**Background**

A police force wants to watch squares, car parks and stations at night without sending officers on every round. It needs a four-wheeled patrol robot with a pan-and-tilt camera head. The robot follows a stored route, stops to look around and sends video by radio. People walk close to it. The maker is a sheet-metal and machine shop with two assemblers.

**Goals**

- Patrol for 6 hours at a mean draw of 190 W from a 24 V supply, at up to 1.5 m/s.
- Turn round on a path 1.5 m wide, climb a 15-degree slope, and pass over objects 60 mm high lying between the wheels.
- Carry a 30x zoom camera and a thermal camera at least 700 mm above the ground. They look all round without unwinding, from 15 degrees down to 80 degrees up, and reach any bearing within 3 seconds.
- Leave 0.5 kg at each camera for a later sensor.
- Stop when either end touches a person, and when a bystander at either end presses a stop button.
- Let one person change the battery in 5 minutes, and let a robot with a flat battery be pushed or towed away.

**Constraints**

- 60 robots a year. The maker has no stamping press and no injection-moulding machine.
- At most 1,300 mm long, 850 mm wide and 1,400 mm high with antennas, and at most 100 kg.
- Outdoor use from -20 to +40 °C, in rain and road spray (IPX4).
- It carries the force's satellite antenna (150 mm across, 5/8-11 thread) and two rod antennas, 680 and 545 mm long, on N-type sockets with M16 × 1 threads.

The designer's answer:

## What the route asks of the wheels

I size the drive for the full 100 kg, 245 N on each wheel, with 330 mm tyres.

- Slope: 981 N × sin 15° × 0.165 m / 4 = 10.5 N m a wheel.
- Turning on the spot: a tyre can't ask for more than it grips. At friction 0.8 that is 0.8 × 245 N × 0.165 m = 32 N m.

Turning decides the motor, not the slope.

## Choices that fix the layout

| Question | Chosen | Rejected | Why it loses |
|---|---|---|---|
| Steering | Skid steering, four driven wheels | Steered front wheels | At 650 mm wheelbase and 35° of lock, even the rear axle's centre runs a circle of 2 × 650 / tan 35° = 1.86 m |
| Wheel support | Double wishbones | Wheels fixed to the frame | On uneven ground one wheel hangs free, and skid steering needs all four |
| Battery | Low, out through the left flank | Out through the top | The electronics and shell would have to come off first |
| Cameras | A pod on each end of a cross shaft | One box between two arms | Opening or re-aiming one camera would disturb the other |
| Holding the head | Self-locking worm | Belt drive with a brake | It adds a brake to each axis |
| Shell | Welded aluminium sheet | Glass-fibre laminate | It needs moulds and hand lay-up, and conducts heat poorly |

The battery sits between the wheels. The tyres leave 650 − 330 = 320 mm, and its face plate takes 302 mm. The closed electronics bay lies above it, between a tray at 419 mm and the deck at 571 mm.

## Four corners that can turn on the spot

Each wheel has a 300 W, 4,000 rpm servo with a 40:1 planetary reducer, a spring-applied brake and an encoder.

| | Needed | Available |
|---|---|---|
| Turning, 100 kg | 32 N m | 43 N m peak |
| Turning, 83 kg | 27 N m | 26 N m rated, 43 N m peak |
| Slope, 100 kg | 10.5 N m | 26 N m rated |
| Speed | 1.5 m/s | 100 rpm × π × 0.33 m = 1.73 m/s |

The motor is bolted to the upright and swings with it, so no jointed drive shaft is needed. It reaches 189 mm inwards. At the rear that leaves 12 mm between the left and right units when level, and 5 mm with both at full bump. The tracks are 632 mm in front and 544 mm behind.

Two equal wishbones, 120 mm between pivots, keep the wheel upright. They swing from -5 to +14 degrees: 120 × (sin 14° + sin 5°) = 39.5 mm of travel. In a sliding turn the lower arm carries 196 N × 238 / 124 from the side force and 245 N × 67 / 124 from the wheel's offset, 509 N in all. Two acetal bushes, each 12 mm long on an 8 mm pin, see 2.7 MPa. With the same grip lengthwise, up to 196 N × 238 / 124 = 376 N bends the lower arm, and with the wheel's offset one inner bush carries up to (376 × 120 + 196 × 67) / 76 = 766 N, or 8.0 MPa.

The stub axle runs in two 6005 bearings. Its weakest section in bending, 25 mm outside and 20 mm inside, takes 39.4 N m at the outer bearing: 39,400 / 906 mm³ = 43.5 MPa.

## A frame that takes knocks and closes the battery bay

Two towers, each of two 3 mm steel bulkheads, hold the wishbones' inner pins and the dampers' upper pins at both ends. Square tubes of 25 × 1.5 mm join them. Sleeves inside the tubes take the bolts' clamping. The front bumper's stays end on a cross beam, and two webs carry a knock past the wishbone pivots into the low rails.

Pan, side covers and bulkheads make the battery bay. Hollow seals on the bulkheads close it under the tray.

## A head that holds its aim

Pan and tilt each have the same drive: a NEMA 17 stepper, a 2:1 toothed belt and a 50-tooth worm wheel, 100:1 in all. The worm's lead angle is 3.6 degrees. Its tangent, 0.063, is below the usual static friction of greased bronze on steel, so the head holds still when the stop circuit cuts its motors.

- Pan: pods of about 1.75 kg with 0.5 kg more in each give roughly 0.1 kg m². Reaching 70°/s in 0.2 s takes 0.1 × 6.1 = 0.6 N m, against 4 N m rated.
- Tilt: two loads of 0.5 kg at the pods' front faces, 93 mm off the axis, take 0.9 N m, against 4 N m rated.
- Play: the worm's bracket swings on one dowel until the mesh has 0.04 mm. At 25 mm radius that is 0.09 degrees.

A slip ring lets pan turn endlessly. Two hardened dowels stop tilt 5 degrees past each end of its range.

The riser is 227 mm tall, for the view over the satellite antenna. That antenna's top is 805 mm above the ground, and its far edge 551 mm behind the pan axis. To look 15 degrees down over it, a lens 38 mm wide needs its axis at 805 + 551 × tan 15° + 20 = 973 mm, and has it at 978 mm. At 828 mm the antenna would hide the ground behind it for more than 10 m.

## Stopping for people

Each bumper carries a contact edge whose rubber stands 30 mm high. It can't be squeezed flat: how far it yields under a harmless force must be taken from its maker's curve. Bumpers and edges are 730 mm wide and stand 35 mm clear of the tyres, which span 729 mm: edges of 350 mm would leave 190 mm bare on each side. At 0.3 m/s the robot would use about 6 mm to switch, 6 mm in 20 ms of delay, and 0.3² / (2 × 4.9) = 9 mm to brake at friction 0.5 in the wet: 21 mm, or 18 mm in the dry at friction 0.8. Down a wet 15-degree slope braking alone would take 20 mm, and the sum of 32 mm is 2 mm more than the rubber's whole height. So the drivers hold the robot to 0.2 m/s: 6 + 4 + 9 = 19 mm down that slope. The drivers allow more speed only forwards, while the nose sensor reports 1.5 m clear. Braking from 1.73 m/s takes 0.31 m in the wet, and 0.68 m down that slope. Someone who steps in closer than that can be struck harder than the edge can absorb: the sensor's field, which must span all 730 mm, and the speed near people must be worked out.

Stop buttons on the deck and the tail's bevel act through a safety relay, with no processor in the path.

## Pieces for sixty robots a year

| Pieces | Material | Process | What it asks of the shape |
|---|---|---|---|
| Shell, tray, pan, covers | Aluminium 5052-H32 | Laser, brake, rolls | Straight bends, inside radius at least the thickness |
| Bulkheads, rails, bumpers | Steel S235 | Laser or saw, welded | Flat plates and square cuts |
| Wishbones, uprights | Aluminium 6061-T6 | Milled | Pivots reamed in line |
| Stub axles | Steel C45 | Turned, broached | Keyway runs out into a wider bore |
| Bushes | Acetal | Turned | One flange |
| Head housing | Aluminium A356 | Investment cast, bored | 4 mm walls, webs to the pillars; a solid block would weigh 9 kg |
| Head base, rotor, pod caps | Aluminium 6061-T6 | Milled or turned | Seats reached from two sides |
| Pod tubes | Aluminium 6063-T6 | Extruded, drilled | One section, ribs included |
| Spindle, tilt shaft | Stainless 303 | Turned | Steps fall towards the ends |
| Worms | Steel 42CrMo4 | Turned, ground | Bought hardened and tempered |
| Head cover, bonnet scoop, beacon foot | PA12 | Nylon powder printing | Bosses and thin walls without a mould |
| Gaskets | Silicone sponge or sheet | Laser | Flat outlines |

Bought parts include gear motors, wheels, dampers, bearings, worm wheels, battery, cameras, antennas and safety devices.

## Leads and water

Motor leads drop through glands in the tray with a slack loop. Head leads rise through the riser to the 18-way slip ring. Pod leads pass through the tilt shaft's 14 mm bore. The bay has no fan; heat leaves through tray and shell. A membrane breather evens out pressure, so that cooling rain doesn't draw water past the seals.

## Building and opening it

The frame comes first, then the corners, battery bay, tray, shell, head and pods, and last the battery and wheels. Two hatches in the left flank open the electronics bay. The plugs of shell and head lie behind the rear one. The service panel in the tail holds isolator, charge socket and brake release, and comes off before the shell is lifted.

## Check against the brief

| Target | Verdict |
|---|---|
| 1,300 × 850 × 1,400 mm | Met: 1,210 × 730 × 1,251 mm |
| 100 kg | Estimated at 83 kg, to which the bigger pack adds; to be weighed with it |
| 60 a year, no press or injection machine | No press or injection machine: met, as no process above needs one. 60 a year isn't shown: the two assemblers' hours for each robot must be worked out |
| 6 h at 190 W | 24 V × 50 Ah / 190 W = 6.3 h when new. **Missed at -20 °C**, where LiFePO4 cells give well below the 95% that 6 h takes: a bigger pack must be worked out, with its room and mass, and tested cold |
| 1.5 m/s | Met: 1.73 m/s |
| Turn within 1.5 m | 2 × √(0.605² + 0.365²) = 1.41 m about the middle of the wheelbase; the true pivot is to be tested |
| 15° slope | Met on torque |
| 60 mm objects | Met: 71 mm left at full bump when level. With one end at full bump and the other at full droop, bumpers 102 mm above the ground would leave 58 mm. They are 112 mm above it and leave 68 mm, of which the tyres' squash may take 8 mm |
| Cameras at 700 mm | Met: 978 mm, 949 mm at full bump |
| View all round, -15 to +80° | Travel met: endless, -20 to +90°. **View partly missed**: the lenses look over the satellite antenna, but the rod antennas stand before them when they look straight back; will the buyer accept the rods? |
| Any bearing in 3 s | 180 / 70 + 0.2 = 2.8 s by calculation; with only 0.2 s to spare, to be tested |
| 0.5 kg at each camera | Met on torque. The sensor's bracket goes under the four M3 screws of the pod's sunshield, with screws longer by its thickness. **Leads missed**: a plug on the head board and a sealed way out of each pod must be worked out |
| Stop on touch at either end | Not shown at 0.2 m/s: the edges span the tyres, and the robot stops in 19 mm down a wet 15° slope, but the usable give of their 30 mm of rubber is still to be confirmed. **Missed at 1.5 m/s** for someone who steps in close ahead: braking takes 0.23 m in the wet, so sensor field and speed must be settled first |
| Stop buttons | Met: one on the tail, one on the deck, 0.53 m behind the front edge and within arm's reach |
| Battery change in 5 min | Eight screws and a 12 kg pack; to be tested with the bigger, heavier one |
| Push or tow when flat | The reserve holds the brakes open for 1.5 Ah / 1.2 A = 1.25 h, and there is a tow eye at each end; the force to push against four 40:1 reducers is to be tested |
| IPX4, -20 to +40 °C | To be tested, with the sealed bay's heat |
| Antennas | Met for size and threads. With its pods panned across and tilted straight up, the head stands 282 mm above the satellite antenna's top at 298 mm from its middle, and hides the sky ahead of it up to about 43°: reception is to be tested |

There are two more weak spots. The flanks have no sensor, so turns on the spot are held to 0.2 m/s. That can still run over a foot: each flank needs a safety sensor that stops the turn, its field to be worked out. The bumpers' ends swing sideways faster than the wheels run, at up to 0.2 m/s × 605 / 294 = 0.41 m/s, so that field must cover them too, also in forward curves, where the drivers allow more speed. At 83 kg turning takes 27 N m, which exceeds the motors' rated 26 N m, and the bigger pack adds to it: turns must stay short. How long the motors' heat lets one last must be worked out, and the drivers set to end it there.

The model below doesn't have the bigger pack, the later sensors' leads or the flank sensors yet. It can't be released until all of them are in, and the nose sensor's field and the speed near people are settled.

design.py (build123d, millimetres) builds the pieces and their assembly, and ends with product, the parts list, where each made piece names the folder of its shop programs. Its other words: bodies: what moves as one, the first standing still; joins: how the copies of a body hold; joints: a tree, each at 0 in the pose drawn; stops: copies that meet at the end of a range; loops: pins that close a linkage; couples: gears, screws, belts and cables; rolls: how it runs on the floor; springs: their two ends; cables: drawn only; order: each copy with the way it comes from, and how far; show: about six seconds of the product at work; along: threaded on before the wire is fixed; yearly: how many are made in a year; spec: the ratings, loads, sizes and flows of such a product; drives: what moves each axis; tools: tool points with their payload; tolerances: datums, sizes and fits that matter, by piece. Part 1 of 5:

FILE: design.py
"""Four-wheeled, skid-steered police patrol robot with a two-pod pan-tilt head. Front is -y, its left is +x."""

import math
from functools import cache

from build123d import *


YEARLY = 60
SIDES = (-1, 1)
LEAD_IN = 0.5  # chamfer at shaft ends and bore mouths
GRIP, SHAFT_GRIP = 0.02, 0.01  # a bearing's interference in its seat and on its shaft
CORD, GLAND = 1.5, (2, 1.2)  # every O-ring's cord; the width and depth of its groove
SEAM = 0.2  # root gap of the welds
PITCH = {1.6: 0.35, 2: 0.4, 2.5: 0.45, 3: 0.5, 4: 0.7, 5: 0.8, 6: 1, 8: 1.25}  # ISO metric coarse
CLEAR = {1.6: 1.8, 2: 2.4, 3: 3.4, 4: 4.5, 5: 5.5, 6: 6.6, 8: 9}  # ISO 273 medium
CLINCH = {4: (5.4, 7.9, 2), 6: (8.7, 11, 4)}  # hole, body, height
FOAM, FOAM_GAP, LIMITER = 6, 4, (7.1, 6)  # the lids' sponge gaskets, free and squeezed; the clinch standoffs that the lids are screwed down on, hole and length
SUNK_HEAD = 2.24  # ISO 10642 head, in diameters


def sin(a): return math.sin(math.radians(a))
def cos(a): return math.cos(math.radians(a))
def tan(a): return math.tan(math.radians(a))
def polar(r, a): return r * cos(a), r * sin(a)
def ring_of(d, n, first=0): return [polar(d / 2, first + 360 * k / n) for k in range(n)]
def grid(w, h): return [(i * w / 2, j * h / 2) for i in SIDES for j in SIDES]
def around(centre, at): return [(centre[0] + x, centre[1] + y) for x, y in at]


# Shell
SHEET = 2
NOSE_Y, TAIL_Y, DECK_Z = -518, 510, 571
NOSE_FOOT_Z, TAIL_FOOT_Z, SIDE_FOOT_Z = 287, 318, 340
NOSE_R, BONNET_R, TAIL_R = 73, 58, 25
BONNET_Y, BONNET_SLOPE, TAIL_BEVEL = -212, 12, 53
BODY_X, WAIST_Z, SHOULDER_Z, LEAN, SHOULDER_LEAN = 195, 424, 548, 8, 42
FENDER_X, FENDER_Z, DIP_Z, DIP_Y = 310, 420, 350, (-98, 28, 130, 250)
FENDER_PLAN = [(508, BODY_X), (504, 294), (478, FENDER_X), (-462, FENDER_X), (-493, 294), (-514, BODY_X)]  # y, x
SKIRT_Z, ARCH_Z, ARCH_TOP, ARCH_FOOT = 318, 385, 200, 280  # wheel arches
VENT, VENT_APART, VENT_Z = (4, 44), 9, 366
SHELL_SCREW_Z, SHELL_SCREW_APART, SHELL_SLOT, DAMPER_NOTCH = 372, 160, (13, 7.5), (56, 388)
LAMP_X, LAMP_Z, LAMP_D, LAMP_THREAD = 134, 352, 60, 30
BAR_Z, BAR_SIZE, BAR_SCREWS, BAR_PORT = 338, (130, 24, 4), 100, 16
MARKER_Y, MARKER_Z, MARKER_SIZE, MARKER_SCREWS, MARKER_PORT = (-380, 340), 496, (70, 26), 46, 8
STOP_AT, PANEL_THREAD = (129, -58), 22
TAIL_STOP_DOWN = 26  # the second stop button stands on the tail's bevel, where a wall can't press it
SILL_Z, SILL_X, SILL_Y, SILL_R = 423, 170, (-456, 474), 10  # the sill's underside and its window; with the tray it closes the electronics bay
SILL_TAPE, SILL_TAPE_BACK = (8, 6), 4  # foam tape between sill and tray, squeezed by a third
SILL_RIB = (360, 25)  # stands on the sill's wide front strip, so that the tape can't lift it
NOSE_LEADS = [(x, -480) for x in (-LAMP_X, 0, LAMP_X)]  # grommets in the sill
SHELL_SOCKET, SHELL_SOCKET_AT, SHELL_SOCKET_SCREWS = (44, 80, 45), (118, 200), [(0, -30), (0, 30)]  # all the shell's leads end here, behind the rear hatch
HATCH_Y, HATCH_Z, HATCH = (-212, 140), 480, (220, 76)  # in the left flank; fuses, control board and the plugs of shell and head lie behind the rear one
SERVICE_Z, SERVICE = 466, (200, 44)  # the window of the service panel in the tail
LID_R, LID_LAP, LID_EDGE, LID_SCREWS = 12, 16, 9, 4  # a window's corners; from its edge to its lid's edge and screws; screws along a side
ISOLATOR_X, CHARGE_X, RELEASE_X = -55, 20, 68  # isolator, charge socket and brake release on the service panel
ISOLATOR_D, ISOLATOR_SCREWS, ISOLATOR_STUDS = 40, [(-28, 0), (28, 0)], 22
ROD_X, ROD_Y, ROD_LENGTHS, ROD_THREAD = 145, 420, (680, 545), 16
BEACON_Y, BEACON_D, BEACON_H, BEACON_FOOT_H, BEACON_PCD = 300, 104, 128, 50, 70
MAST_Y, MAST_APART, POST_D, POST_H, MAST_PLATE = 392, 44, 16, 186, (76, 40, 4)
DISH_D, DISH_H = 150, 44
DISH_LEAD_Y, LEAD_HOLE = MAST_Y + 28, 9
DOUBLER_Y, DOUBLER = 406, (308, 72, 4)  # stiffens the deck under the antennas
SCOOP_ROOF = [(-220, 570), (-290, 598), (-383, 604), (-428, 598)]  # y, z
SCOOP_ROOT, SCOOP_TIP, SCOOP_R, SCOOP_LIP, SCOOP_WALL, SCOOP_TOP = 206, 132, 45, 5, 3, 6
SCOOP_Y, SCOOP_SCREWS = -335, grid(82, 82)

# Frame
AXLE_Y, AXLE_Z = {"front": -310, "rear": 340}, 165
TUBE, TUBE_WALL, PLATE = 25, 1.5, 3
CRUSH_D, CRUSH_WALL = 10, 1.5  # sleeves that keep the bolts from crushing the rails
TOWER, BULKHEAD_X, BULKHEAD_Z, EAR_X = 100, 150, (102, 392), 186
TOP_RAIL_X, LOW_RAIL_X, LOW_RAIL_Z, SKID_W = 135, 55, 106, 130
FRAME_Y = (AXLE_Y["front"] - TOWER / 2, AXLE_Y["rear"] + TOWER / 2)
BAY_Y, BAY_L = sum(FRAME_Y) / 2, FRAME_Y[1] - FRAME_Y[0] - 2 * TOWER
BAY_X, RAIL_TOP, BETWEEN_RAILS = TOP_RAIL_X + TUBE / 2, BULKHEAD_Z[1] + TUBE, 2 * TOP_RAIL_X - TUBE
PAN_RIM_Z, COVER_SCREW_Z, COVER_SCREW_Y, COVER_PILOT = 129, 119, (-245, -175, 175, 245), 3.3
BAY_JOINT, BEAD_UNDER = 4, 1.5  # pan and covers end this far from the bulkheads; a bead of sealant fills the joint
BULKHEAD_TOP, BULB, BULB_CHANNEL = 411, 6, (6, 8, 1.5)  # between the rails the bulkheads rise to a hollow seal, which the tray squeezes by a quarter
DRAIN_VALVES = [(x, 215) for x in (-100, 0, 100)]  # one in each lane of the pan
TOW_EYE, TOW_EYE_HOLE, TOW_EYE_Z = (54, 48), 22, 240  # on each end of the frame
GUIDE_Z, GUIDE_BOLT_Y, GUIDE_L, SOCKET_SCREWS = LOW_RAIL_Z + TUBE, 152, 286, 60
RUNNER_T, RUNNER_RISE, RUNNER_Y, RUNNER_SCREW_X, RUNNER_PILOT = 12, 4, 90, (-110, 0, 110), 14  # the pack slides on two runners from the window to its socket
BATTERY, BATTERY_Z, BATTERY_PLAY = (270, 260, 150), GUIDE_Z + RUNNER_RISE, 1
BATTERY_FACE, BATTERY_SCREWS = (302, 194, 3), grid(284, 120) + grid(90, 176)
BATTERY_NOSE, BATTERY_RIB = (15, 12), (60, 10, 5)  # its tapered nose, length and angle; the rib that keys it, place, width and height

# Bumper
STAY_X, STAY_Z, STAY_END_Y = 105, 152, -532
BUMPER, BUMPER_WALL, BUMPER_L, BUMPER_Y = 40, 2, 722, -530  # with its plugs as wide as the contact edge
BEAM_L, TOWER_WEB_X, TOWER_WEB_H = 244, 42, 90  # a cross beam and two webs lead a bump past the wishbones' pivots into the low rails
EDGE, EDGE_RAIL, EDGE_SCREWS = (730, 25, 40), 10, [(x, 0) for x in (-340, -160, 160, 340)]  # contact edge on each bumper, as wide as the tyres span
BUMPER_Z, REAR_BUMPER_Y = STAY_Z - BUMPER / 2, 560  # both bumpers stand 35 clear of the tyres

# Suspension and hubs
PIVOT_X, PIVOT_Z = {"front": 129, "rear": 85}, (114, 238)
ARM_L, ARM_W, ARM_T, FORK_W, ARM_WEB = 120, 90, 16, 65.6, 52
ARM_HEEL, PIVOT_SHIM = 88.4, (8, 14, 1)  # DIN 988 shim rings, chosen on assembly, fill the welded tower to 0.2 of end float
ARM_RANGE = (-5, 14)
PIN_D, BUSH_D, BUSH_L, BUSH_FLANGE = 8, 10, 12, (15, 1.7)
DAMPER_RUN, DAMPER_RISE, DAMPER_EYE = 75, 130, (16, 14)
DAMPER_L = math.hypot(DAMPER_RUN, DAMPER_RISE)
SPRING_WIRE, SPRING_D, SPRING_COILS, SPRING_FREE, SPRING_FITTED, SPRING_SEAT = 4, 36, 10, 128, 104, 24
UPRIGHT_W, UPRIGHT_T, HUB_D, HUB_L, UPRIGHT_SLOT = 62, 20, 58, 66, (14.4, 22)
UPRIGHT_PIVOTS = tuple(z - AXLE_Z for z in PIVOT_Z)
HUB_BEARING, HUB_BEARING_AT, HUB_SEAL, HUB_SEAL_AT = (25, 47, 12), (12, 42), (30, 47, 7), 58.5  # 6005
TRACK_WALL, HUB_TRACK_AT, PAN_TRACK_L = 0.3, 56, 20  # the lip seals of hubs and pan run on hardened stainless sleeves
HUB_SEAT, HUB_SHOULDER_D, HUB_GROOVE = HUB_BEARING[1] - GRIP, 41, (49.5, 54, 55.85)  # DIN 472 47
REDUCER_PILOT, REDUCER_BOLTS, REDUCER_SHAFT, REDUCER_KEY = (50, 3.5), ring_of(70, 4, 45), 14, (5, 9.3)
WHEEL_AT, WHEEL_BOLTS, WHEEL_DISC, DRIVER_HOLE = 77, ring_of(70, 4), 4, 10
AXLE_OUT, AXLE_IN = (7, [(25 + SHAFT_GRIP, 54), (HUB_SEAL[0] - 2 * TRACK_WALL, 67), (90, 75), (29.9, 81)]), (7, [(REDUCER_SHAFT, 36), (20, 81)])
AXLE_GROOVE = (23.9, 10.7, 12)  # DIN 471 25
SPACER_OUT, SPACER_IN = (0, [(31, 18)]), (0, [(25.2, 18)])
BUSH_OUT = (-BUSH_L, [(BUSH_D + 0.08, 0), BUSH_FLANGE])
BUSH_IN = (-BUSH_L, [(PIN_D + 0.1, BUSH_FLANGE[1])])
SLEEVE_D, SLEEVE_WALL, SLEEVE_L = 12, 1.5, (TOWER - 2 * PLATE - DAMPER_EYE[1]) / 2 - 0.5
TYRE_D, TYRE_W, RIM_D, RIM_W, TREADS = 330, 96, 152, 72, 44

# Electronics tray
SHELL_SHIM = 3  # slotted shims, chosen on assembly, fill the gap to the welded shell
TRAY_Y, TRAY_X, TRAY_FOOT_Z, TRAY_Z = (-470, 488), BODY_X - SHEET - SHELL_SHIM, 360, RAIL_TOP + SHEET
TRAY_LIP = (368, 35)  # flanges across both ends keep the tray flat under the sill's tape
TRAY_DRAINS = [(120, -440), (0, 463)]
BREATHER_AT = (0, AXLE_Y["rear"])  # a membrane vent lets bay and head breathe; its cap hangs under the tray, in the shelter of the rear tower
BREATHER_THREAD, BREATHER_BORE = (12, 1.5, 10), 7  # M12 x 1.5, EN 60423
BREATHER_FLATS, BREATHER_HEX, BREATHER_H, BREATHER_NUT = 17, 3, 8, 5
BRIDGE_X, BRIDGE_L, BRIDGE_T, BRIDGE_BOLTS = 109, 196, 3, 140
UNIT_FLANGE, UNIT_EDGE = 2, 6  # the units are screwed down from above, through their flanges
UNITS = {  # size, screw pattern, places
    "Stabiliser": ((60, 70, 30), (0, 82), [(-108, -405)]),
    "Brake chopper": ((88, 46, 30), (100, 0), [(0, -322)]),
    "Servo driver": ((150, 90, 34), (162, 70), [(0, -245), (0, 405)]),
    "Computer": ((130, 170, 52), (100, 208), [(0, -84)]),
    "Contactor": ((56, 50, 62), (68, 0), [(-54, 62)]),
    "Safety relay": ((90, 60, 36), (102, 0), [(-60, 153)]),
    "Fuse block": ((90, 60, 36), (102, 0), [(60, 153)]),
    "Converter": ((96, 60, 30), (108, 0), [(-61, 216)]),
    "Ethernet switch": ((90, 60, 26), (102, 0), [(60, 216)]),
    "Radio": ((96, 64, 28), (108, 0), [(-61, 281)]),
    "Satellite receiver": ((90, 64, 26), (102, 0), [(60, 281)]),
    "Brake reserve": ((54, 90, 70), (0, 102), [(-116, 395)]),
    "Edge relay": ((54, 90, 36), (0, 102), [(116, 395)]),
}
SPEAKER_Y, SPEAKER_SCREWS, SPEAKER_FLANGE, SPEAKER_PORT, SPEAKER_H = -404, grid(82, 82), (98, 2), 86, 38  # it sounds downward, out of the open nose
EDGE_LEADS = {"front": (80, -408), "rear": (STAY_X, 463)}
CONTROL_BOARD, CONTROL_HOLES, CONTROL_AT, CONTROL_LIFT, BOARD_T = (170, 88), grid(160, 78) + [(0, -39), (0, 39)], (75, 75), 10, 1.6
CONTROL_PLUGS = {  # x, y, ways; the two drivers' plugs, which may be swapped, are alike
    "supply": (-69, -36, 2), "can": (-56, -36, 3), "edges": (-41, -36, 5), "front driver": (-19, -36, 9), "service": (17, -36, 6), "reserve": (38, -36, 3), "head": (60, -36, 7),
    "contactor": (-64, 36, 4), "safety": (-30, 36, 14), "rear driver": (19, 36, 9), "shell": (54, 36, 15),
}
PLUG_PITCH, PLUG_INSET, PLUG_H = 20, 6, 6
MOTOR_PLUG = 164
GLANDS = [(s * (PIVOT_X[a] + ARM_L - UPRIGHT_T / 2 - MOTOR_PLUG), y) for a, y in AXLE_Y.items() for s in SIDES] + [(-108, y) for y in (30, 60)]

# Riser and head
HEAD_Y, TILT_Z = -84, 978  # the lenses look 15 degrees down over the satellite antenna
DECK_PLATE, DECK_BOLTS, DECK_SCREWS, DECK_PORT = (222, 236, 5), grid(172, 172), grid(204, 218), 90
DECK_GASKET, DECK_GAP = 1.2, 1  # under deck plate and loudspeaker, free and squeezed
RISER, RISER_WALL, RISER_H, RISER_TOP, RISER_PORT = 120, 4, 227, (150, 8), 70
RISER_Z = DECK_Z + DECK_GAP + DECK_PLATE[2]
BASE_Z = RISER_Z + RISER_H + RISER_TOP[1]
FLANGE, FLANGE_R, FLANGE_T, FLANGE_BOLTS, FLANGE_SINK = 166, 18, 10, grid(128, 128), (11, 4)
BASE_D, BASE_H, BASE_BLEND = 138, 40, 4
BASE_FLOOR, BASE_BORE, BASE_PILOT, PAN_SEAL = 6, 80, 28, (70, 90, 10)
SPINDLE_BOLTS, SLIP_RING_BOLTS = ring_of(50, 4, 45), ring_of(35, 3, 90)
BASE_DOWELS, BASE_DOWEL, BASE_DOWEL_HOLE = [(-48, 0), (48, 0)], (4, 12), (4.1, 7)
BASE_DOWEL_SEAT = BASE_DOWEL[0] - GRIP  # the riser top is reamed under size and holds its dowels
SPINDLE_Z, ROTOR_Z = BASE_Z + BASE_FLOOR, BASE_Z + BASE_H + 1
PAN_BEARING, TILT_BEARING, WORM_BEARING, TILT_SEAL = (30, 55, 13), (20, 42, 12), (6, 19, 6), (20, 35, 7)  # 6006, 6004, 626
GEAR_SEAT = 24
SPINDLE_OUT = (-4, [(BASE_PILOT - 0.04, 0), (60, 6), (36, 8), (30 + SHAFT_GRIP, 46), (30, 55.5), (GEAR_SEAT - 0.04, 80)])
SPINDLE_IN, SPINDLE_RELIEF, SPINDLE_THREAD = (-4, [(22.5, 34), (14, 80)]), (27.7, 44.5, 47.5), (30, 1.5, 47.5, 55.5)
ROTOR_D, ROTOR_H, ROTOR_DECK, ROTOR_SLOPE, SKIRT_DROP, SKIRT_BORE = 146, 24, 13, (6, 4), 4, 140
PAN_TRACK_SEAT = PAN_SEAL[0] - 2 * TRACK_WALL + 0.05  # over size, as the aluminium shrinks away from its steel sleeve in frost
ROTOR_OUT = (-27, [(PAN_TRACK_SEAT, -SKIRT_DROP), (ROTOR_D, ROTOR_H)])
DRAIN_D, DRAIN_ANGLES = 3, (60, 120)  # they empty the gutter round the neck to the rear
ROTOR_IN = (-27, [(PAN_BEARING[1] - GRIP, -14), (49, 0), (PAN_BEARING[1] - GRIP, ROTOR_DECK), (131, ROTOR_H)])
O_RINGS = {"Base": 80, "Neck": 124, "Cartridge": 45, "Pod": 18, "Antenna": 17}  # bores
KEY_HOLE = 8  # for the key that frees the housing
PAN_DECK_Z = ROTOR_Z + ROTOR_DECK
BARREL_R, BARREL_X, BARREL_EDGE, NECK_R, NECK_BLEND, WALL, CHEEK = 70, 76, 4, 65, 8, 4, 8
EAR_R, CHEEK_BORE, PILLARS, PILLAR_D = 44, 48, grid(48, 104), 11
CHEEK_X, NECK_L = BARREL_X - CHEEK, TILT_Z - PAN_DECK_Z
CARTRIDGE_BOLTS = ring_of(56, 3, 90)
COVER_NOTCH, COVER_BOLTS, COVER_BOSS = (64, 58.5, -16), grid(136, 125), 3.5  # the cover's screws go up from notches in the barrel's corners
COVER_TAPE, COVER_GAP, SPOT_FACE = 1.5, 1, (66.5, 0.5)  # foam tape, free and squeezed; the cartridge's machined seat
CARTRIDGE_OUT, CARTRIDGE_GROOVE = (-19, [(CHEEK_BORE - 0.04, -SPOT_FACE[1]), (66, 3)]), (CHEEK_BORE - 2 * GLAND[1], -5, -5 + GLAND[0])
CARTRIDGE_IN = (-19, [(TILT_BEARING[1] - GRIP, -7), (35, -6), (30, -4), (TILT_SEAL[1], 3)])
SHAFT_END, SHAFT_SHOULDER, SHAFT_BORE, SHAFT_SLOT, FLAT = 91.5, 57, 14, (26, 22, 10), 1
SHAFT_COLLAR = (27, 38, 52)  # seats the encoder ring and carries the stop pin
END_SHIM = (20, 26, 0.5)  # DIN 988, chosen on assembly; behind the left bearing it takes up the tilt shaft's end float
SHAFT_OUT = (-SHAFT_END, [(19.96, -79.5), (20 + SHAFT_GRIP, -SHAFT_SHOULDER), (GEAR_SEAT - 0.04, SHAFT_COLLAR[1]), SHAFT_COLLAR[::2],
                          (GEAR_SEAT - 0.04, SHAFT_SHOULDER - END_SHIM[2]), (20 + SHAFT_GRIP, 79.5), (19.96, SHAFT_END)])
TILT_PIN, TILT_PIN_X, TILT_PIN_ANGLE = (5, 26), 44, 110  # it meets two dowels in the left cheek 5 degrees past each end of the range
TILT_STOP, TILT_STOPS = (6, 36), [polar(30, a) for a in (4, 146)]
TILT_PIN_HOLE, TILT_STOP_HOLE = TILT_PIN[0] - GRIP, TILT_STOP[0] - GRIP  # pin and dowels are hardened, and pressed into holes reamed under size
POD_PORT = 20.5
SHAFT_GROOVE = (POD_PORT - 2 * GLAND[1], 81, 81 + GLAND[0])
SHAFT_IN = (-SHAFT_END, [(SHAFT_BORE, SHAFT_END)])
HEAD_BOARD, HEAD_BOARD_LIFT = (64, 112), 20
HEAD_PLUGS = {  # on the underside: x, y, ways; plugs that are alike have the same pins
    "slip ring": (0, -44, 14), "tilt motor": (-14, -34, 4), "pan motor": (14, -34, 4), "pan encoder": (-22, -24, 5), "tilt encoder": (22, -24, 5),
    "zoom camera": (12, 44, 6), "thermal core": (-14, 36.5, 7), "wiper": (18, 36.5, 8),
}

# Worm drive of pan and tilt. X lies along the wheel's axis, Y away from the wheel, Z along the worm.
MODULE, TEETH, WORM_D, PRESSURE, BACKLASH = 1, 50, 16, 20, 0.04  # 0.09 degrees of play, set on assembly
HELIX = math.degrees(math.asin(MODULE / WORM_D))
LEAD, GEAR_D = math.pi * MODULE / cos(HELIX), MODULE * TEETH / cos(HELIX)
CENTRES = (WORM_D + GEAR_D) / 2
GEAR_FACE, GEAR_RIM, GEAR_HUB, GEAR_L, WORM_L = 10, 52.7, 36, 18, 22
GEAR_SCREW_Z = (GEAR_FACE + GEAR_L) / 2
KEY, KEY_L, KEY_SEAT, KEYWAY = 4, 14, 2.5, GEAR_SEAT / 2 + 1.8  # DIN 6885
WORM_JOURNAL = WORM_BEARING[0] + SHAFT_GRIP / 2  # k5
WORM_OUT = (-22, [(WORM_JOURNAL, -16), (9, -WORM_L / 2), (WORM_D + 2 * MODULE, WORM_L / 2), (9, 16), (WORM_JOURNAL, 23), (5.96, 41)])
WORM_ROOT = LEAD / 2 - 2.5 * MODULE * tan(PRESSURE) + BACKLASH
BRACKET_FOOT, BRACKET_HALF, BRACKET_CHEEK, BRACKET_WEB = -18, 12.5, (17, 25), (-11, -6)
BRACKET_BOLTS, WORM_SEAT, WORM_SHOULDER_D, WORM_GROOVE = [(6, -10), (6, 10)], 22, 15, (20, 22, 23.1)  # DIN 472 19
# The bracket swings on one dowel, its screws in wide holes: the worm is swung 0.25 either way until the play is right, and clamped there.
BRACKET_DOWELS, BRACKET_DOWEL, BRACKET_DOWEL_HOLE, BRACKET_SWING_HOLE = [(6, 21)], (3, 12), (3.02, 7), 4.8
BRACKET_DOWEL_SEAT = BRACKET_DOWEL[0] - GRIP  # rotor and cheek are reamed under size and hold that dowel
# Each wheel stops on a laminated shim, peeled until its throat lies within 0.03 of the worm's plane: pan on the encoder ring, tilt on the right bearing.
WHEEL_SHIMS = {"pan": (GEAR_SEAT, 32, 1.5), "tilt": (GEAR_SEAT, 27, 2)}
WORM_BORE, WEB_R = WORM_BEARING[1] - GRIP, 4.5
STEPPER_AT, STEPPER, STEPPER_L, STEPPER_BOLTS, STEPPER_PILOT = (36.6, 2), 42.3, 34, grid(31, 31), 22  # NEMA 17
MOTOR_PLATE, TENSION = (57, -18, 22), 1.5
PULLEY_Z, PULLEY_TEETH, BELT_PITCH, BELT_W = 26, (32, 16), 2, 6  # GT2
ENCODER_D, READER_GAP = {"pan": 52, "tilt": 47}, 1  # the tilt ring passes through the cheek's bore
READER, READER_BOLTS = (16.5, 22, 18), [(12, -7), (12, 7)]
READER_AT = {axis: d / 2 + READER_GAP for axis, d in ENCODER_D.items()}

# Pods. Caps have Z forward from their face, and Y up.
POD_X, POD_R, POD_FLAT, POD_L, POD_WALL = 127, 53, 47, 186, 3.5
RIBS, RIB_STEP, RIB_SIZE = 15, 4.5, (2, 1.5)
CAP_T, CAP_L, CAP_SCREW_Z, CAP_PLAY, GASKET, GASKET_GAP = 5.7, 16, -12, 0.25, 2, 1.3
CAP_SCREW_ANGLES = (35, 145, 215, 325)
TUBE_L = POD_L - 2 * (CAP_T + GASKET_GAP)
GLASS_R, GLASS_FLAT, GLASS_T, GLASS_SEAT, LENS_PORT = 46, 41.5, 3, 3.1, 56
THERMAL_D, THERMAL_PORT, REAR_POCKET = 44, 38, (64, 12)
CLAMP_T, CLAMP_X, CLAMP_Y, CLAMP_JAWS, CLAMP_RELIEF = 8, 33, (-20, 8, 19.5), (-12, 15), (5, -12)
CLAMP_BOLTS, CLAMP_SCREW_Y, CLAMP_SLIT = [(s * 27, y) for s in SIDES for y in (-14, 2)], 14, 1.5
SHIELD_GAP, SHIELD_T, SHIELD_Y, SHIELD_ARC, SHIELD_FOOT, SHIELD_CUT = 3, 1.5, (-109, 100), (-50, 56), 4, 24
SHIELD_SCREW_Y, SHIELD_SCREW_Z = 37, 14
SLED_T, SLED_W, SLED_TOP, SLED_END, SLED_BOLTS = 2, 50, -25, -100, [(-17, -37), (17, -37)]
CAMERA_BOLTS = [(x, z) for x in (-17, 17) for z in (-48, -88)]
WIPER_Y, WIPER_PARK, WIPER_RANGE, WIPER_L, WIPER_OFFSET, WIPER_LIFT, WIPER_T = -40, 24, (-7, 68), 66, 7, 8, 0.5
BLADE_L, SADDLE_Y, SADDLE_LIFT, BLADE_SCREWS = 48, 42, 6, (38, 46)
WIPER_ARM_Y, WIPER_PRESET = (-6, 14, 32, 50), 4  # heel, two bends, tip; the first bend is made 4 degrees further, and presses the blade on with 1.1 N
WIPER_BUSH, WIPER_POCKET, WIPER_MOTOR_BOLTS = (8, 11), (15, 9), 9
WIPER_OUT, WIPER_IN = (-14, [(10, -9.2), (5.96, WIPER_LIFT + WIPER_T - 0.1)]), (3, 7.5)
WIPER_SCREW_Z, WIPER_SCREW, WIPER_PIN, WIPER_PIN_R, WIPER_PIN_SEAT = -11.5, (2.5, 6), (2, 10), 6.2, 4  # the set screw meets a pin at each end of the sweep; the sled keeps both in
WIPER_PAST = math.degrees(math.asin((WIPER_SCREW[0] + WIPER_PIN[0]) / 2 / WIPER_PIN_R))
WIPER_PINS = [(WIPER_PIN_R * cos(a), WIPER_Y + WIPER_PIN_R * sin(a)) for a in (WIPER_PARK - end - s * WIPER_PAST for s, end in zip(SIDES, WIPER_RANGE))]


# Features that many pieces share

def disc(d, z0, z1, at=((0, 0),), mode=Mode.ADD):
    with Locations(*[(x, y, (z0 + z1) / 2) for x, y in at]):
        Cylinder(d / 2, abs(z1 - z0), mode=mode)


def bore(d, z0, z1, at=((0, 0),)):
    disc(d, z0, z1, at, Mode.SUBTRACT)


def block(x0, x1, y0, y1, z0, z1, mode=Mode.ADD):
    with Locations(((x0 + x1) / 2, (y0 + y1) / 2, (z0 + z1) / 2)):
        Box(abs(x1 - x0), abs(y1 - y0), abs(z1 - z0), mode=mode)


def slab(w, h, r, z0, z1, at=(0, 0), mode=Mode.ADD):
    with BuildSketch(Plane.XY.offset(z0)) as outline:
        with Locations(at):
            RectangleRounded(w, h, r)
    extrude(outline.sketch, amount=z1 - z0, mode=mode)


def holes(d, at):
    with Locations(*at):
        Circle(d / 2, mode=Mode.SUBTRACT)


def facing(point, out, x=None):
    """A place on a face, with Z pointing out of it."""
    return Location(Plane(origin=point, x_dir=x, z_dir=out))


def half_section(points):
    with BuildSketch(Plane.XZ) as sketch:
        Polygon(*points, align=None)
    return sketch.sketch


def sink(places, points):
    """Holes of that half section, which runs down from the face at each place."""
    tool = Solid.revolve(half_section([(0, 0), *points, (0, points[-1][1])]).face(), 360, Axis.Z)
    add([place * tool for place in places], mode=Mode.SUBTRACT)


def drilled(places, d, depth):
    sink(places, [(d / 2, 0), (d / 2, -depth)])


def seat(places, d, depth):
    sink(places, [(d / 2 + LEAD_IN, 0), (d / 2, -LEAD_IN), (d / 2, -depth)])


def countersunk(places, m, depth):
    head, hole = SUNK_HEAD * m / 2 + 0.1, CLEAR[m] / 2
    sink(places, [(head, 0), (hole, hole - head), (hole, -depth)])


def tapped(places, m, depth):
    """Blind: the core hole runs three pitches past the thread."""
    core = (m - PITCH[m]) / 2
    sink(places, [(m / 2, 0), (m / 2, -depth), (core, -depth), (core, -depth - 3 * PITCH[m])])


def on_top(at, z): return [Pos(x, y, z) for x, y in at]
def underneath(at, z): return [facing((x, y, z), (0, 0, -1)) for x, y in at]


def contour(profile, inside=False):
    """(radius, z) along a stepped profile (first z, [(diameter, last z), ...]), with its outer corners chamfered."""
    z, steps = profile
    way, points = (-1 if inside else 1), []
    for k, (d, end) in enumerate(steps):
        drops = [way * (d - steps[j][0]) / 2 if 0 <= j < len(steps) else math.inf for j in (k - 1, k + 1)]
        first, last = (min(LEAD_IN, (end - z) / 4) if drop >= 2 * LEAD_IN else 0 for drop in drops)
        points += [(d / 2 - way * first, z), (d / 2, z + first)] if first else [(d / 2, z)]
        points += [(d / 2, end - last), (d / 2 - way * last, end)] if last else [(d / 2, end)]
        z = end
    return points


def turned(outside, inside=None):
    out = contour(outside)
    return half_section(out + (contour(inside, True)[::-1] if inside else [(0, out[-1][1]), (0, out[0][1])]))


def groove(d, z0, z1):
    revolve(half_section([(d / 2, z0), (d, z0), (d, z1), (d / 2, z1)]), Axis.Z, mode=Mode.SUBTRACT)


class Folded:
    """Sheet with parallel bends. Its section runs through the corners on the plane, with the metal to the left.
    In the blank, X is the developed length and Y runs along the bends."""

    def __init__(self, plane, corners, radii, t):
        self.plane, self.t, self.flats, self.bends = plane, t, [], []
        points = [Vector(*c) for c in corners]
        ways = [(b - a).normalized() for a, b in zip(points, points[1:])]
        turns = [math.degrees(math.atan2(a.cross(b).Z, a.dot(b))) for a, b in zip(ways, ways[1:])]
        backs = [0, *((r + t * (turn > 0)) * tan(abs(turn) / 2) for r, turn in zip(radii, turns)), 0]
        s = 0
        for i, way in enumerate(ways):
            length = (points[i + 1] - points[i]).length - backs[i] - backs[i + 1]
            along = plane.x_dir * way.X + plane.y_dir * way.Y
            origin = plane.from_local_coords(points[i] + way * (backs[i] - s))
            self.flats.append((s, s + length, Plane(origin, along, plane.z_dir.cross(along))))
            s += length
            if i < len(turns):
                k = 0.38 if radii[i] <= t else 0.43 if radii[i] <= 3 * t else 0.5
                allowance = math.radians(abs(turns[i])) * (radii[i] + k * t)
                self.bends.append((s, s + allowance, turns[i], radii[i], k))
                s += allowance
        self.length = s

    def axis(self, i):
        s0, _, turn, r, _ = self.bends[i]
        frame = self.flats[i][2]
        return Axis(frame.from_local_coords((s0, 0, r + self.t if turn > 0 else -r)), frame.y_dir * (-1 if turn > 0 else 1))

    def place(self, s):
        """Where the blank lies when the station s is in its place."""
        for i, (s0, s1, turn, _, _) in enumerate(self.bends):
            if s0 < s < s1:
                axis = self.axis(i)
                swing = Location((0, 0, 0), axis.direction, abs(turn) * (s - s0) / (s1 - s0))
                return Pos(axis.position) * swing * Pos(-axis.position) * Location(self.flats[i][2]) * Pos(s0 - s, 0, 0)
        return Location(next((frame for _, s1, frame in self.flats if s <= s1), self.flats[-1][2]))

    def point(self, s):
        local = self.plane.to_local_coords((self.place(s) * Pos(s, 0, 0)).position)
        return local.X, local.Y

    def at(self, u, v):
        """The developed length at a point on a flat of the section."""
        def nearest(s0, s1, frame):
            local = frame.to_local_coords(self.plane.from_local_coords((u, v)))
            s = min(max(local.X, s0), s1)
            return math.hypot(local.X - s, local.Z), s
        return min(nearest(*flat) for flat in self.flats)[1]

    def fold(self, blank):
        face, solids = blank.face(), []
        outline = Face(face.outer_wire())
        strip = lambda s0, s1: Pos((s0 + s1) / 2, 0) * Face.make_rect(s1 - s0, 4000)
        for s0, s1, frame in self.flats:
            solids += [Location(frame) * Solid.extrude(f, (0, 0, self.t)) for f in (blank & strip(s0, s1)).faces()]
        for i, (s0, s1, turn, _, _) in enumerate(self.bends):
            for zone in (outline & strip(s0, s1)).faces():
                box = zone.bounding_box()
                bend = Solid.revolve(Face(self.across(s0, box.min.Y, box.max.Y)), abs(turn), self.axis(i))
                if zone.area < 0.9999 * box.size.X * box.size.Y:  # a rolled zone whose edges run out
                    stations = [s0 + (s1 - s0) * k / 8 for k in range(9)]
                    spans = [(zone & Edge.make_line((s, -2000), (s, 2000))).edges()[0].bounding_box() for s in (min(max(s, s0 + 1e-4), s1 - 1e-4) for s in stations)]
                    bend -= Solid.make_loft([self.across(s, span.max.Y, span.max.Y + 40, 1) for s, span in zip(stations, spans)])
                    bend -= Solid.make_loft([self.across(s, span.min.Y - 40, span.min.Y, 1) for s, span in zip(stations, spans)])
                for wire in face.inner_wires():
                    if s0 < (s := wire.bounding_box().center().X) < s1:
                        bend -= self.place(s) * Pos(0, 0, -1) * Solid.extrude(Face(wire), (0, 0, self.t + 2))
                solids += bend.solids()
        return solids[0].fuse(*solids[1:], tol=1e-3).clean()

    def across(self, s, y0, y1, past=0):
        corners = [(y0, -past), (y1, -past), (y1, self.t + past), (y0, self.t + past)]
        return self.place(s) * Wire.make_polygon([(s, y, z) for y, z in corners])


def sheet_piece(section, blank):
    with BuildPart() as piece:
        add(section.fold(blank))
    return piece.part


def plate_piece(blank, t):
    with BuildPart() as piece:
        extrude(blank, amount=t, dir=(0, 0, 1))
    return piece.part


def edged(points):
    """A face inside these points; a pair of points is an arc through the first to the second."""
    edges, last = [], points[0]
    for p in [*points[1:], points[0]]:
        end = p[1] if isinstance(p, list) else p
        if math.dist(last, end) > 1e-6:
            edges.append(Edge.make_three_point_arc(last, *p) if isinstance(p, list) else Edge.make_line(last, end))
        last = end
    face = Face(Wire(edges))
    return face if face.normal_at().Z > 0 else -face


# Shell: welded aluminium sheet

def side_x(z):
    return BODY_X - (min(max(z, WAIST_Z), SHOULDER_Z) - WAIST_Z) * tan(LEAN) - max(z - SHOULDER_Z, 0) * tan(SHOULDER_LEAN)


def bonnet_z(y):
    """Height of the bonnet's underside."""
    return DECK_Z - SHEET - (BONNET_Y - y) * tan(BONNET_SLOPE)


NOSE_IN, TAIL_IN, DECK_IN = NOSE_Y + SHEET, TAIL_Y - SHEET, DECK_Z - SHEET
SKIN = Folded(Plane.YZ, [(NOSE_IN, NOSE_FOOT_Z), (NOSE_IN, bonnet_z(NOSE_IN)), (BONNET_Y, DECK_IN), (TAIL_IN - TAIL_BEVEL, DECK_IN),
                         (TAIL_IN, DECK_IN - TAIL_BEVEL), (TAIL_IN, TAIL_FOOT_Z)], [NOSE_R, BONNET_R, TAIL_R, TAIL_R], SHEET)
SIDE = Folded(Plane.XZ, [(side_x(z), z) for z in (NOSE_FOOT_Z, WAIST_Z, SHOULDER_Z, DECK_IN)], [SHEET] * 2, SHEET)
FENDER = Folded(Plane.YZ, [(y, z - SHEET) for y, z in zip((FENDER_PLAN[-1][0], *DIP_Y, FENDER_PLAN[0][0]), (FENDER_Z, FENDER_Z, DIP_Z, DIP_Z, FENDER_Z, FENDER_Z))], [SHEET] * 4, SHEET)
SKIRT = Folded(Plane((0, 0, 0), (0, 1, 0), (0, 0, -1)), [(y, max(x, BODY_X + 0.5)) for y, x in FENDER_PLAN], [SHEET] * 4, SHEET)
SHOULDER_Y = (BONNET_Y - (DECK_IN - SHOULDER_Z) / tan(BONNET_SLOPE), TAIL_IN - TAIL_BEVEL + DECK_IN - SHOULDER_Z)
SHELL_SCREW_Y = [y + s * SHELL_SCREW_APART / 2 for y in AXLE_Y.values() for s in SIDES]
SCOOP_AT = facing((0, SCOOP_Y, bonnet_z(SCOOP_Y)), (0, -sin(BONNET_SLOPE), cos(BONNET_SLOPE)), (1, 0, 0))
TAIL_STOP_AT = facing((0, TAIL_IN - TAIL_BEVEL, DECK_IN), (0, 1, 1), (0, 1, -1)) * Pos(TAIL_STOP_DOWN, 0, SHEET)


def lid_screws(window):
    length, height = (size + 2 * LID_EDGE for size in window)
    return [(length * (k / (LID_SCREWS - 1) - 0.5), s * height / 2) for k in range(LID_SCREWS) for s in SIDES]


def lid_windows(window, at):
    """Each with the holes of its standoffs; its length lies along Y."""
    with Locations(*at):
        RectangleRounded(*window[::-1], LID_R, mode=Mode.SUBTRACT)
    holes(LIMITER[0], [(x + v, y + u) for x, y in at for u, v in lid_screws(window)])


def skin_edge(point):
    """The skin's edge from nose to tail, as point(s) gives it: straight on the flats, arcs through the rolls."""
    roll = lambda i: [point(SKIN.bends[i][0]), [point(sum(SKIN.bends[i][:2]) / 2), point(SKIN.bends[i][1])]]
    return ([point(SKIN.at(NOSE_IN, WAIST_Z)), *roll(0)], [*roll(1), *roll(2)], [*roll(3), point(SKIN.at(TAIL_IN, WAIST_Z))])


def top_skin_blank():
    edge = lambda s: (s, side_x(SKIN.point(s)[1]))
    nose, deck, tail = skin_edge(edge)
    half = [edge(0), *nose, edge(SKIN.at(SHOULDER_Y[0], SHOULDER_Z)), *deck, edge(SKIN.at(SHOULDER_Y[1], SHOULDER_Z)), *tail, edge(SKIN.length)]
    nose_at = lambda x, z: (SKIN.at(NOSE_IN, z), -x)
    deck_at = lambda x, y: (SKIN.at(y, DECK_IN), -x)
    scoop, tail_stop = SKIN.at(SCOOP_Y, bonnet_z(SCOOP_Y)), SKIN.at(TAIL_STOP_AT.position.Y, TAIL_STOP_AT.position.Z)
    with BuildSketch() as blank:
        add(edged([(0, 0), *half, (SKIN.length, 0)]))
        mirror(about=Plane.XZ)
        holes(LAMP_THREAD + 0.5, [nose_at(s * LAMP_X, LAMP_Z) for s in SIDES])
        holes(BAR_PORT, [nose_at(0, BAR_Z)])
        holes(CLEAR[3], [nose_at(s * BAR_SCREWS / 2, BAR_Z) for s in SIDES])
        holes(CLEAR[4], [(scoop + u, v) for u, v in SCOOP_SCREWS] + [deck_at(x, BEACON_Y + y) for x, y in ring_of(BEACON_PCD, 3, 90)])
        holes(DECK_PORT, [deck_at(0, HEAD_Y)])
        holes(CLEAR[8], [deck_at(x, HEAD_Y + y) for x, y in DECK_BOLTS])
        holes(CLINCH[4][0], [deck_at(x, HEAD_Y + y) for x, y in DECK_SCREWS])
        holes(PANEL_THREAD + 0.3, [deck_at(*STOP_AT), (tail_stop, 0)])
        holes(CLEAR[4], [deck_at(*at) for at in around(SHELL_SOCKET_AT, SHELL_SOCKET_SCREWS)])
        holes(ROD_THREAD + 0.5, [deck_at(s * ROD_X, ROD_Y) for s in SIDES])
        holes(CLEAR[6], [deck_at(s * MAST_APART / 2, MAST_Y) for s in SIDES])
        holes(LEAD_HOLE, [deck_at(0, BEACON_Y)])
        holes(CABLE_GLAND_D + 0.2, [deck_at(0, DISH_LEAD_Y)])
        lid_windows(SERVICE, [(SKIN.at(TAIL_IN, SERVICE_Z), 0)])
    return blank.sketch


def make_top_skin():
    return sheet_piece(SKIN, top_skin_blank())


def side_panel_blank(hatches):
    height = lambda z: SIDE.at(side_x(z), z)

    def edge(s):
        under = (SKIN.place(s) * Pos(s, 0, -SEAM / 2)).position
        return height(under.Z), under.Y

    nose, deck, tail = skin_edge(edge)
    waist, shoulder = SIDE.bends[0][1] + 1, SIDE.bends[1][0] - 0.5
    front, rear, crease = NOSE_IN + SEAM / 2, TAIL_IN - SEAM / 2, SIDE.point(shoulder)[1]
    bonnet = lambda z: edge(SKIN.at(BONNET_Y - (DECK_IN - z) / tan(BONNET_SLOPE), z))
    bevel = lambda z: edge(SKIN.at(SHOULDER_Y[1] + SHOULDER_Z - z, z))
    below, above = crease, SHOULDER_Z + 1.5  # the shoulder facet ends square across its bend
    outline = [(0, front), (waist, front), *nose[1:], bonnet(below), (bonnet(below)[0], bonnet(above)[1]), bonnet(above), *deck,
               bevel(above), (bevel(below)[0], bevel(above)[1]), bevel(below), *tail[:-1], (waist, rear), (height(TAIL_FOOT_Z), rear),
               (height(TAIL_FOOT_Z), rear - 30), (height(SIDE_FOOT_Z), rear - 55), (height(SIDE_FOOT_Z), front + 75), (0, front + 25)]
    with BuildSketch() as blank:
        add(edged(outline))
        with Locations(*[(0, y) for y in AXLE_Y.values()]):  # the dampers pass here
            RectangleRounded(2 * height(DAMPER_NOTCH[1]), DAMPER_NOTCH[0], 10, mode=Mode.SUBTRACT)
        with Locations(*[(height(SHELL_SCREW_Z), y) for y in SHELL_SCREW_Y]):  # the head bridge alone sets the shell's height
            SlotOverall(*SHELL_SLOT, mode=Mode.SUBTRACT)
        holes(CLEAR[3], [(height(MARKER_Z), y + s * MARKER_SCREWS / 2) for y in MARKER_Y for s in SIDES])
        holes(MARKER_PORT, [(height(MARKER_Z), y) for y in MARKER_Y])
        if hatches:
            lid_windows(HATCH, [(height(HATCH_Z), y) for y in HATCH_Y])
    return blank.sketch


def lid_blank(window):
    with BuildSketch() as blank:
        RectangleRounded(*(size + 2 * LID_LAP for size in window), LID_LAP - LID_EDGE)
        holes(CLEAR[4], lid_screws(window))
    return blank.sketch


def lid_gasket_blank(window):
    with BuildSketch() as blank:
        add(lid_blank(window))
        RectangleRounded(*window, LID_R, mode=Mode.SUBTRACT)
        holes(LIMITER[0], lid_screws(window))
    return blank.sketch


def service_panel_blank():
    with BuildSketch() as blank:
        add(lid_blank(SERVICE))
        holes(ISOLATOR_D + 1, [(ISOLATOR_X, 0)])
        holes(CLINCH[4][0], around((ISOLATOR_X, 0), ISOLATOR_SCREWS))
        holes(PANEL_THREAD + 0.3, [(CHARGE_X, 0), (RELEASE_X, 0)])
    return blank.sketch


def deck_doubler_blank():
    with BuildSketch() as blank:
        RectangleRounded(*DOUBLER[:2], 4)
        with Locations(*[(s * DOUBLER[0] / 2, ROD_Y - DOUBLER_Y) for s in SIDES]):
            SlotCenterToCenter(DOUBLER[0] - 2 * ROD_X, ROD_THREAD + 0.5, mode=Mode.SUBTRACT)
        holes(CLEAR[6], [(s * MAST_APART / 2, MAST_Y - DOUBLER_Y) for s in SIDES])
        holes(CABLE_GLAND_NS + 8, [(0, DISH_LEAD_Y - DOUBLER_Y)])
    return blank.sketch


def sill_window(out=0):
    return Pos(0, sum(SILL_Y) / 2) * RectangleRounded(2 * (SILL_X + out), SILL_Y[1] - SILL_Y[0] + 2 * out, SILL_R + out, mode=Mode.PRIVATE)


def sill_blank():
    window = sill_window()
    with BuildSketch() as blank:
        with Locations((0, (NOSE_IN + TAIL_IN) / 2)):
            RectangleRounded(2 * (BODY_X - SHEET) - 3 * SEAM, TAIL_IN - NOSE_IN - SEAM, 1)
        add(window, mode=Mode.SUBTRACT)
        holes(LEAD_HOLE, NOSE_LEADS)
    return blank.sketch


def sill_rib_blank():
    with BuildSketch() as blank:
        Rectangle(*SILL_RIB, align=(Align.CENTER, Align.MIN))
        fillet(blank.vertices().group_by(Axis.Y)[-1], 10)
    return blank.sketch


def fender_blank():
    with BuildSketch() as blank:
        add(edged([(FENDER.at(y, FENDER_Z), -max(x, BODY_X + SEAM)) for y, x in FENDER_PLAN]))
        fillet(blank.vertices().filter_by_position(Axis.Y, -FENDER_X - 1, -BODY_X - 10), 2 * SHEET)
    return blank.sketch


def skirt_blank():
    flank, top = (lambda y: SKIRT.at(y, FENDER_X)), FENDER_Z - SHEET - SEAM / 2
    dip = [(flank(y), z - SHEET - SEAM / 2) for y, z in zip(DIP_Y, (FENDER_Z, DIP_Z, DIP_Z, FENDER_Z))][::-1]
    arch = lambda y: [(flank(y + s * w / 2), z) for s, w, z in ((-1, ARCH_FOOT - 20, SKIRT_Z), (-1, ARCH_TOP, ARCH_Z), (1, ARCH_TOP, ARCH_Z), (1, ARCH_FOOT - 20, SKIRT_Z))]
    corner = sum(SKIRT.flats[3][:2]) / 2
    with BuildSketch() as blank:
        add(edged([(0, SKIRT_Z), (0, top), *dip, (SKIRT.length, top), (SKIRT.length, SKIRT_Z), *arch(AXLE_Y["front"]), *arch(AXLE_Y["rear"] - 5)]))
        with Locations(*[(corner + s * VENT_APART / 2, VENT_Z) for s in SIDES]):
            SlotOverall(VENT[1], VENT[0], rotation=90, mode=Mode.SUBTRACT)
    return blank.sketch


def make_hatch_cover(): return plate_piece(lid_blank(HATCH), SHEET)
def make_hatch_gasket(): return plate_piece(lid_gasket_blank(HATCH), FOAM)
def make_service_panel(): return plate_piece(service_panel_blank(), SHEET)
def make_service_gasket(): return plate_piece(lid_gasket_blank(SERVICE), FOAM)
def make_sill_rib(): return plate_piece(sill_rib_blank(), SHEET)
def make_deck_doubler(): return plate_piece(deck_doubler_blank(), DOUBLER[2])
def make_sill(): return plate_piece(sill_blank(), SHEET)
def make_left_side_panel(): return sheet_piece(SIDE, side_panel_blank(True))
@cache
def make_left_fender(): return sheet_piece(FENDER, fender_blank())
@cache
def make_left_skirt(): return sheet_piece(SKIRT, skirt_blank())
def make_right_side_panel(): return mirror(sheet_piece(SIDE, side_panel_blank(False)), Plane.YZ)
def make_right_fender(): return mirror(make_left_fender(), Plane.YZ)
def make_right_skirt(): return mirror(make_left_skirt(), Plane.YZ)

def make_bonnet_scoop():
    root, tip = SCOOP_ROOF[0][0], SCOOP_ROOF[-1][0]

    def body(inset, drop):
        with BuildPart() as solid:
            with BuildSketch(Plane.XY.offset(500)) as plan:
                Polygon(*[(s * (w / 2 - inset), y) for s, w, y in ((-1, SCOOP_ROOT, root), (-1, SCOOP_TIP, tip + inset), (1, SCOOP_TIP, tip + inset), (1, SCOOP_ROOT, root))], align=None)
                fillet(plan.vertices().group_by(Axis.Y)[0], SCOOP_R - inset)
            extrude(amount=120)
            with BuildSketch(Plane.YZ):
                Polygon(*[(y, z - drop) for y, z in SCOOP_ROOF], (tip, 500), (root, 500), align=None)
            extrude(amount=SCOOP_ROOT, both=True, mode=Mode.INTERSECT)
        return solid.part

    bonnet = Plane(SCOOP_AT * Pos(0, 0, SHEET))
    with BuildPart() as scoop:
        add(body(0, 0) - body(-1, SCOOP_TOP))
        add(body(SCOOP_LIP, 1) - body(SCOOP_LIP + SCOOP_WALL, SCOOP_WALL))
        add(body(SCOOP_LIP + SCOOP_WALL, SCOOP_WALL), mode=Mode.SUBTRACT)
        with BuildSketch(bonnet):  # screw bosses, bedded in sealant on the closed bonnet
            with Locations(*SCOOP_SCREWS):
                Circle(5.5)
        add(extrude(amount=90, mode=Mode.PRIVATE) & body(SCOOP_LIP, 1))
        with Locations(Location(bonnet) * Pos(0, tip - SCOOP_Y, 0)):  # drain
            Box(8, 30, 4, mode=Mode.SUBTRACT)
        split(bisect_by=bonnet, keep=Keep.TOP)
        drilled([Location(bonnet) * p for p in underneath(SCOOP_SCREWS, 0)], 3.4, 14)
    return scoop.part


def make_beacon_foot():
    bolts = ring_of(BEACON_PCD, 3, 90)
    with BuildPart() as foot:
        revolve(half_section([(BEACON_D / 2 + 2, 0), (BEACON_D / 2 - 2, BEACON_FOOT_H), (6, BEACON_FOOT_H), (6, BEACON_FOOT_H - 3),
                              (BEACON_D / 2 - 5, BEACON_FOOT_H - 3), (BEACON_D / 2 - 1, 0)]), Axis.Z)
        disc(12, 0, BEACON_FOOT_H, bolts)
        bore(CLEAR[4], 0, BEACON_FOOT_H, bolts)
    return foot.part


POST_OUT, POST_THREAD = (0, [(POST_D, POST_H)]), 14


def make_antenna_post():
    with BuildPart() as post:
        revolve(turned(POST_OUT), Axis.Z)
        tapped(on_top([(0, 0)], POST_H) + underneath([(0, 0)], 0), 6, POST_THREAD)
    return post.part


def antenna_plate_blank():
    with BuildSketch() as blank:
        SlotOverall(*MAST_PLATE[:2])
        holes(CLEAR[6], [(s * MAST_APART / 2, 0) for s in SIDES])
        holes(16.5, [(0, 0)])  # 5/8-11 survey thread
    return blank.sketch


def make_antenna_plate():
    return plate_piece(antenna_plate_blank(), MAST_PLATE[2])


# Frame: welded steel

def damper_top(axle):
    return PIVOT_X[axle] + ARM_L - DAMPER_RUN, PIVOT_Z[1] + DAMPER_RISE


def bulkhead_blank(axle):
    low, high = BULKHEAD_Z
    half = [(BULKHEAD_X, low), (BULKHEAD_X, high - 72), (EAR_X, high - 36), (EAR_X, high)] if axle == "front" else [(BULKHEAD_X, low), (BULKHEAD_X, high)]
    half += [((BETWEEN_RAILS - SEAM) / 2, z) for z in (high, BULKHEAD_TOP)]
    with BuildSketch() as blank:
        Polygon(*half, *[(-x, z) for x, z in half[::-1]], align=None)
        fillet(blank.vertices(), 2)
        holes(PIN_D + 0.2, [(s * x, z) for s in SIDES for x, z in (*[(PIVOT_X[axle], z) for z in PIVOT_Z], damper_top(axle))])
    return blank.sketch


def skid_plate_blank():
    with BuildSketch() as blank:
        Rectangle(SKID_W, TOWER - 2 * PLATE - SEAM)
        holes(12, [(0, 0)])  # drain
    return blank.sketch


def tower_web_blank():
    with BuildSketch() as blank:
        Rectangle(TOWER - 2 * PLATE - SEAM, TOWER_WEB_H, align=(Align.CENTER, Align.MIN))
    return blank.sketch


def tow_eye_blank():
    reach, height = TOW_EYE
    centre = reach - height / 2
    with BuildSketch() as blank:
        add(edged([(0, -height / 2), (centre, -height / 2), [(reach, 0), (centre, height / 2)], (0, height / 2)]))
        holes(TOW_EYE_HOLE, [(centre, 0)])
    return blank.sketch


def make_tow_eye(): return plate_piece(tow_eye_blank(), PLATE)
def make_tower_web(): return plate_piece(tower_web_blank(), PLATE)
def make_front_bulkhead(): return plate_piece(bulkhead_blank("front"), PLATE)
def make_rear_bulkhead(): return plate_piece(bulkhead_blank("rear"), PLATE)
def make_skid_plate(): return plate_piece(skid_plate_blank(), PLATE)


def square_tube(size, wall, length):
    """Along Y, about its middle."""
    with BuildSketch(Plane.XZ) as section:
        RectangleRounded(size, size, 1.5 * wall)
        RectangleRounded(size - 2 * wall, size - 2 * wall, 0.5 * wall, mode=Mode.SUBTRACT)
    extrude(section.sketch, amount=length / 2, both=True)


TOP_RAIL_L, LOW_RAIL_L, STAY_L = FRAME_Y[1] - FRAME_Y[0], BAY_L - SEAM, FRAME_Y[0] - BUMPER - STAY_END_Y - SEAM
REAR_STAY_L = REAR_BUMPER_Y - BUMPER / 2 - FRAME_Y[1] - SEAM
BRIDGE_BOLT_Y = [HEAD_Y + s * BRIDGE_BOLTS / 2 for s in SIDES]
TRAY_BOLT_Y = [-240, *BRIDGE_BOLT_Y, 140, 270]
TOP_RAIL_BOLTS, LOW_RAIL_BOLTS = [(0, y - BAY_Y) for y in TRAY_BOLT_Y], [(0, s * GUIDE_BOLT_Y) for s in SIDES]


def sleeved(at):
    bore(CRUSH_D + SEAM, 0, TUBE, at)
    bore(CLEAR[6], -TUBE, 0, at)


def make_crush_sleeve():
    return make_ring(CRUSH_D - 2 * CRUSH_WALL, CRUSH_D, TUBE - TUBE_WALL)


def make_top_rail():
    with BuildPart() as rail:
        square_tube(TUBE, TUBE_WALL, TOP_RAIL_L)
        sleeved(TOP_RAIL_BOLTS)
        drilled([facing((TUBE / 2, y, 0), (1, 0, 0)) for y in COVER_SCREW_Y], COVER_PILOT, TUBE)
    return rail.part


def make_low_rail():
    with BuildPart() as rail:
        square_tube(TUBE, TUBE_WALL, LOW_RAIL_L)
        sleeved(LOW_RAIL_BOLTS)
    return rail.part


def make_bumper_stay():
    with BuildPart() as stay:
        square_tube(TUBE, TUBE_WALL, STAY_L)
    return stay.part


def make_rear_stay():
    with BuildPart() as stay:
        square_tube(TUBE, TUBE_WALL, REAR_STAY_L)
    return stay.part


def bumper_wall(side, along):
    return [facing((side * BUMPER / 2, y, 0), (side, 0, 0)) for y in along]


EDGE_SCREW_X = [x for x, _ in EDGE_SCREWS]
BUMPER_HOLES = [  # diameter, depth, places: the contact edge's lead, its screws, and their way in through the rear wall
    (LEAD_HOLE, BUMPER, bumper_wall(1, [STAY_X])), (CLEAR[4], BUMPER_WALL, bumper_wall(1, EDGE_SCREW_X)), (DRIVER_HOLE, BUMPER_WALL, bumper_wall(-1, EDGE_SCREW_X))]


def make_bumper():
    with BuildPart() as bar:
        square_tube(BUMPER, BUMPER_WALL, BUMPER_L)
        for d, depth, places in BUMPER_HOLES:
            drilled(places, d, depth)
    return bar.part


def make_bumper_beam():
    with BuildPart() as beam:
        square_tube(BUMPER, BUMPER_WALL, BEAM_L)
    return beam.part


PAN = Folded(Plane.XZ, [(-BAY_X, PAN_RIM_Z), (-BAY_X, LOW_RAIL_Z - SHEET), (BAY_X, LOW_RAIL_Z - SHEET), (BAY_X, PAN_RIM_Z)], [SHEET] * 2, SHEET)
GUIDE_WALL, GUIDE_LIP = BATTERY[1] / 2 + BATTERY_PLAY, RUNNER_RISE + BATTERY[2] + BATTERY_PLAY  # flush with the cover's window
GUIDE = Folded(Plane.YZ, [(GUIDE_WALL - 21, GUIDE_LIP), (GUIDE_WALL, GUIDE_LIP), (GUIDE_WALL, 0), (GUIDE_BOLT_Y + 14, 0)], [SHEET] * 2, SHEET)
TRAY = Folded(Plane.XZ, [(TRAY_X, TRAY_FOOT_Z), (TRAY_X, TRAY_Z), (-TRAY_X, TRAY_Z), (-TRAY_X, TRAY_FOOT_Z)], [SHEET] * 2, SHEET)
TRAY_FRONT, TRAY_REAR, TRAY_LIP_Z = TRAY_Y[0] - 2 * SHEET, TRAY_Y[1] + 2 * SHEET, TRAY_Z - TRAY_LIP[1]
TRAY_ENDS = Folded(Plane.YZ, [(TRAY_REAR, TRAY_LIP_Z), (TRAY_REAR, TRAY_Z), (TRAY_FRONT, TRAY_Z), (TRAY_FRONT, TRAY_LIP_Z)], [SHEET] * 2, SHEET)
BRIDGE = Folded(Plane.XZ, [(-BULKHEAD_X, TRAY_Z), (-BRIDGE_X, TRAY_Z), (-BRIDGE_X, DECK_IN - BRIDGE_T), (BRIDGE_X, DECK_IN - BRIDGE_T), (BRIDGE_X, TRAY_Z), (BULKHEAD_X, TRAY_Z)], [4] * 4, BRIDGE_T)
BATTERY_MID_Z, COVER_Z = BATTERY_Z + BATTERY[2] / 2, (LOW_RAIL_Z + 2, RAIL_TOP - 1)
COVER_SCREWS = [(y, z) for y in COVER_SCREW_Y for z in (COVER_SCREW_Z, RAIL_TOP - TUBE / 2)]
RUNNER_SCREWS = [(x, s * RUNNER_Y) for x in RUNNER_SCREW_X for s in SIDES]


def developed(section, y0, y1):
    with Locations((section.length / 2, (y0 + y1) / 2)):
        RectangleRounded(section.length, y1 - y0, 2)
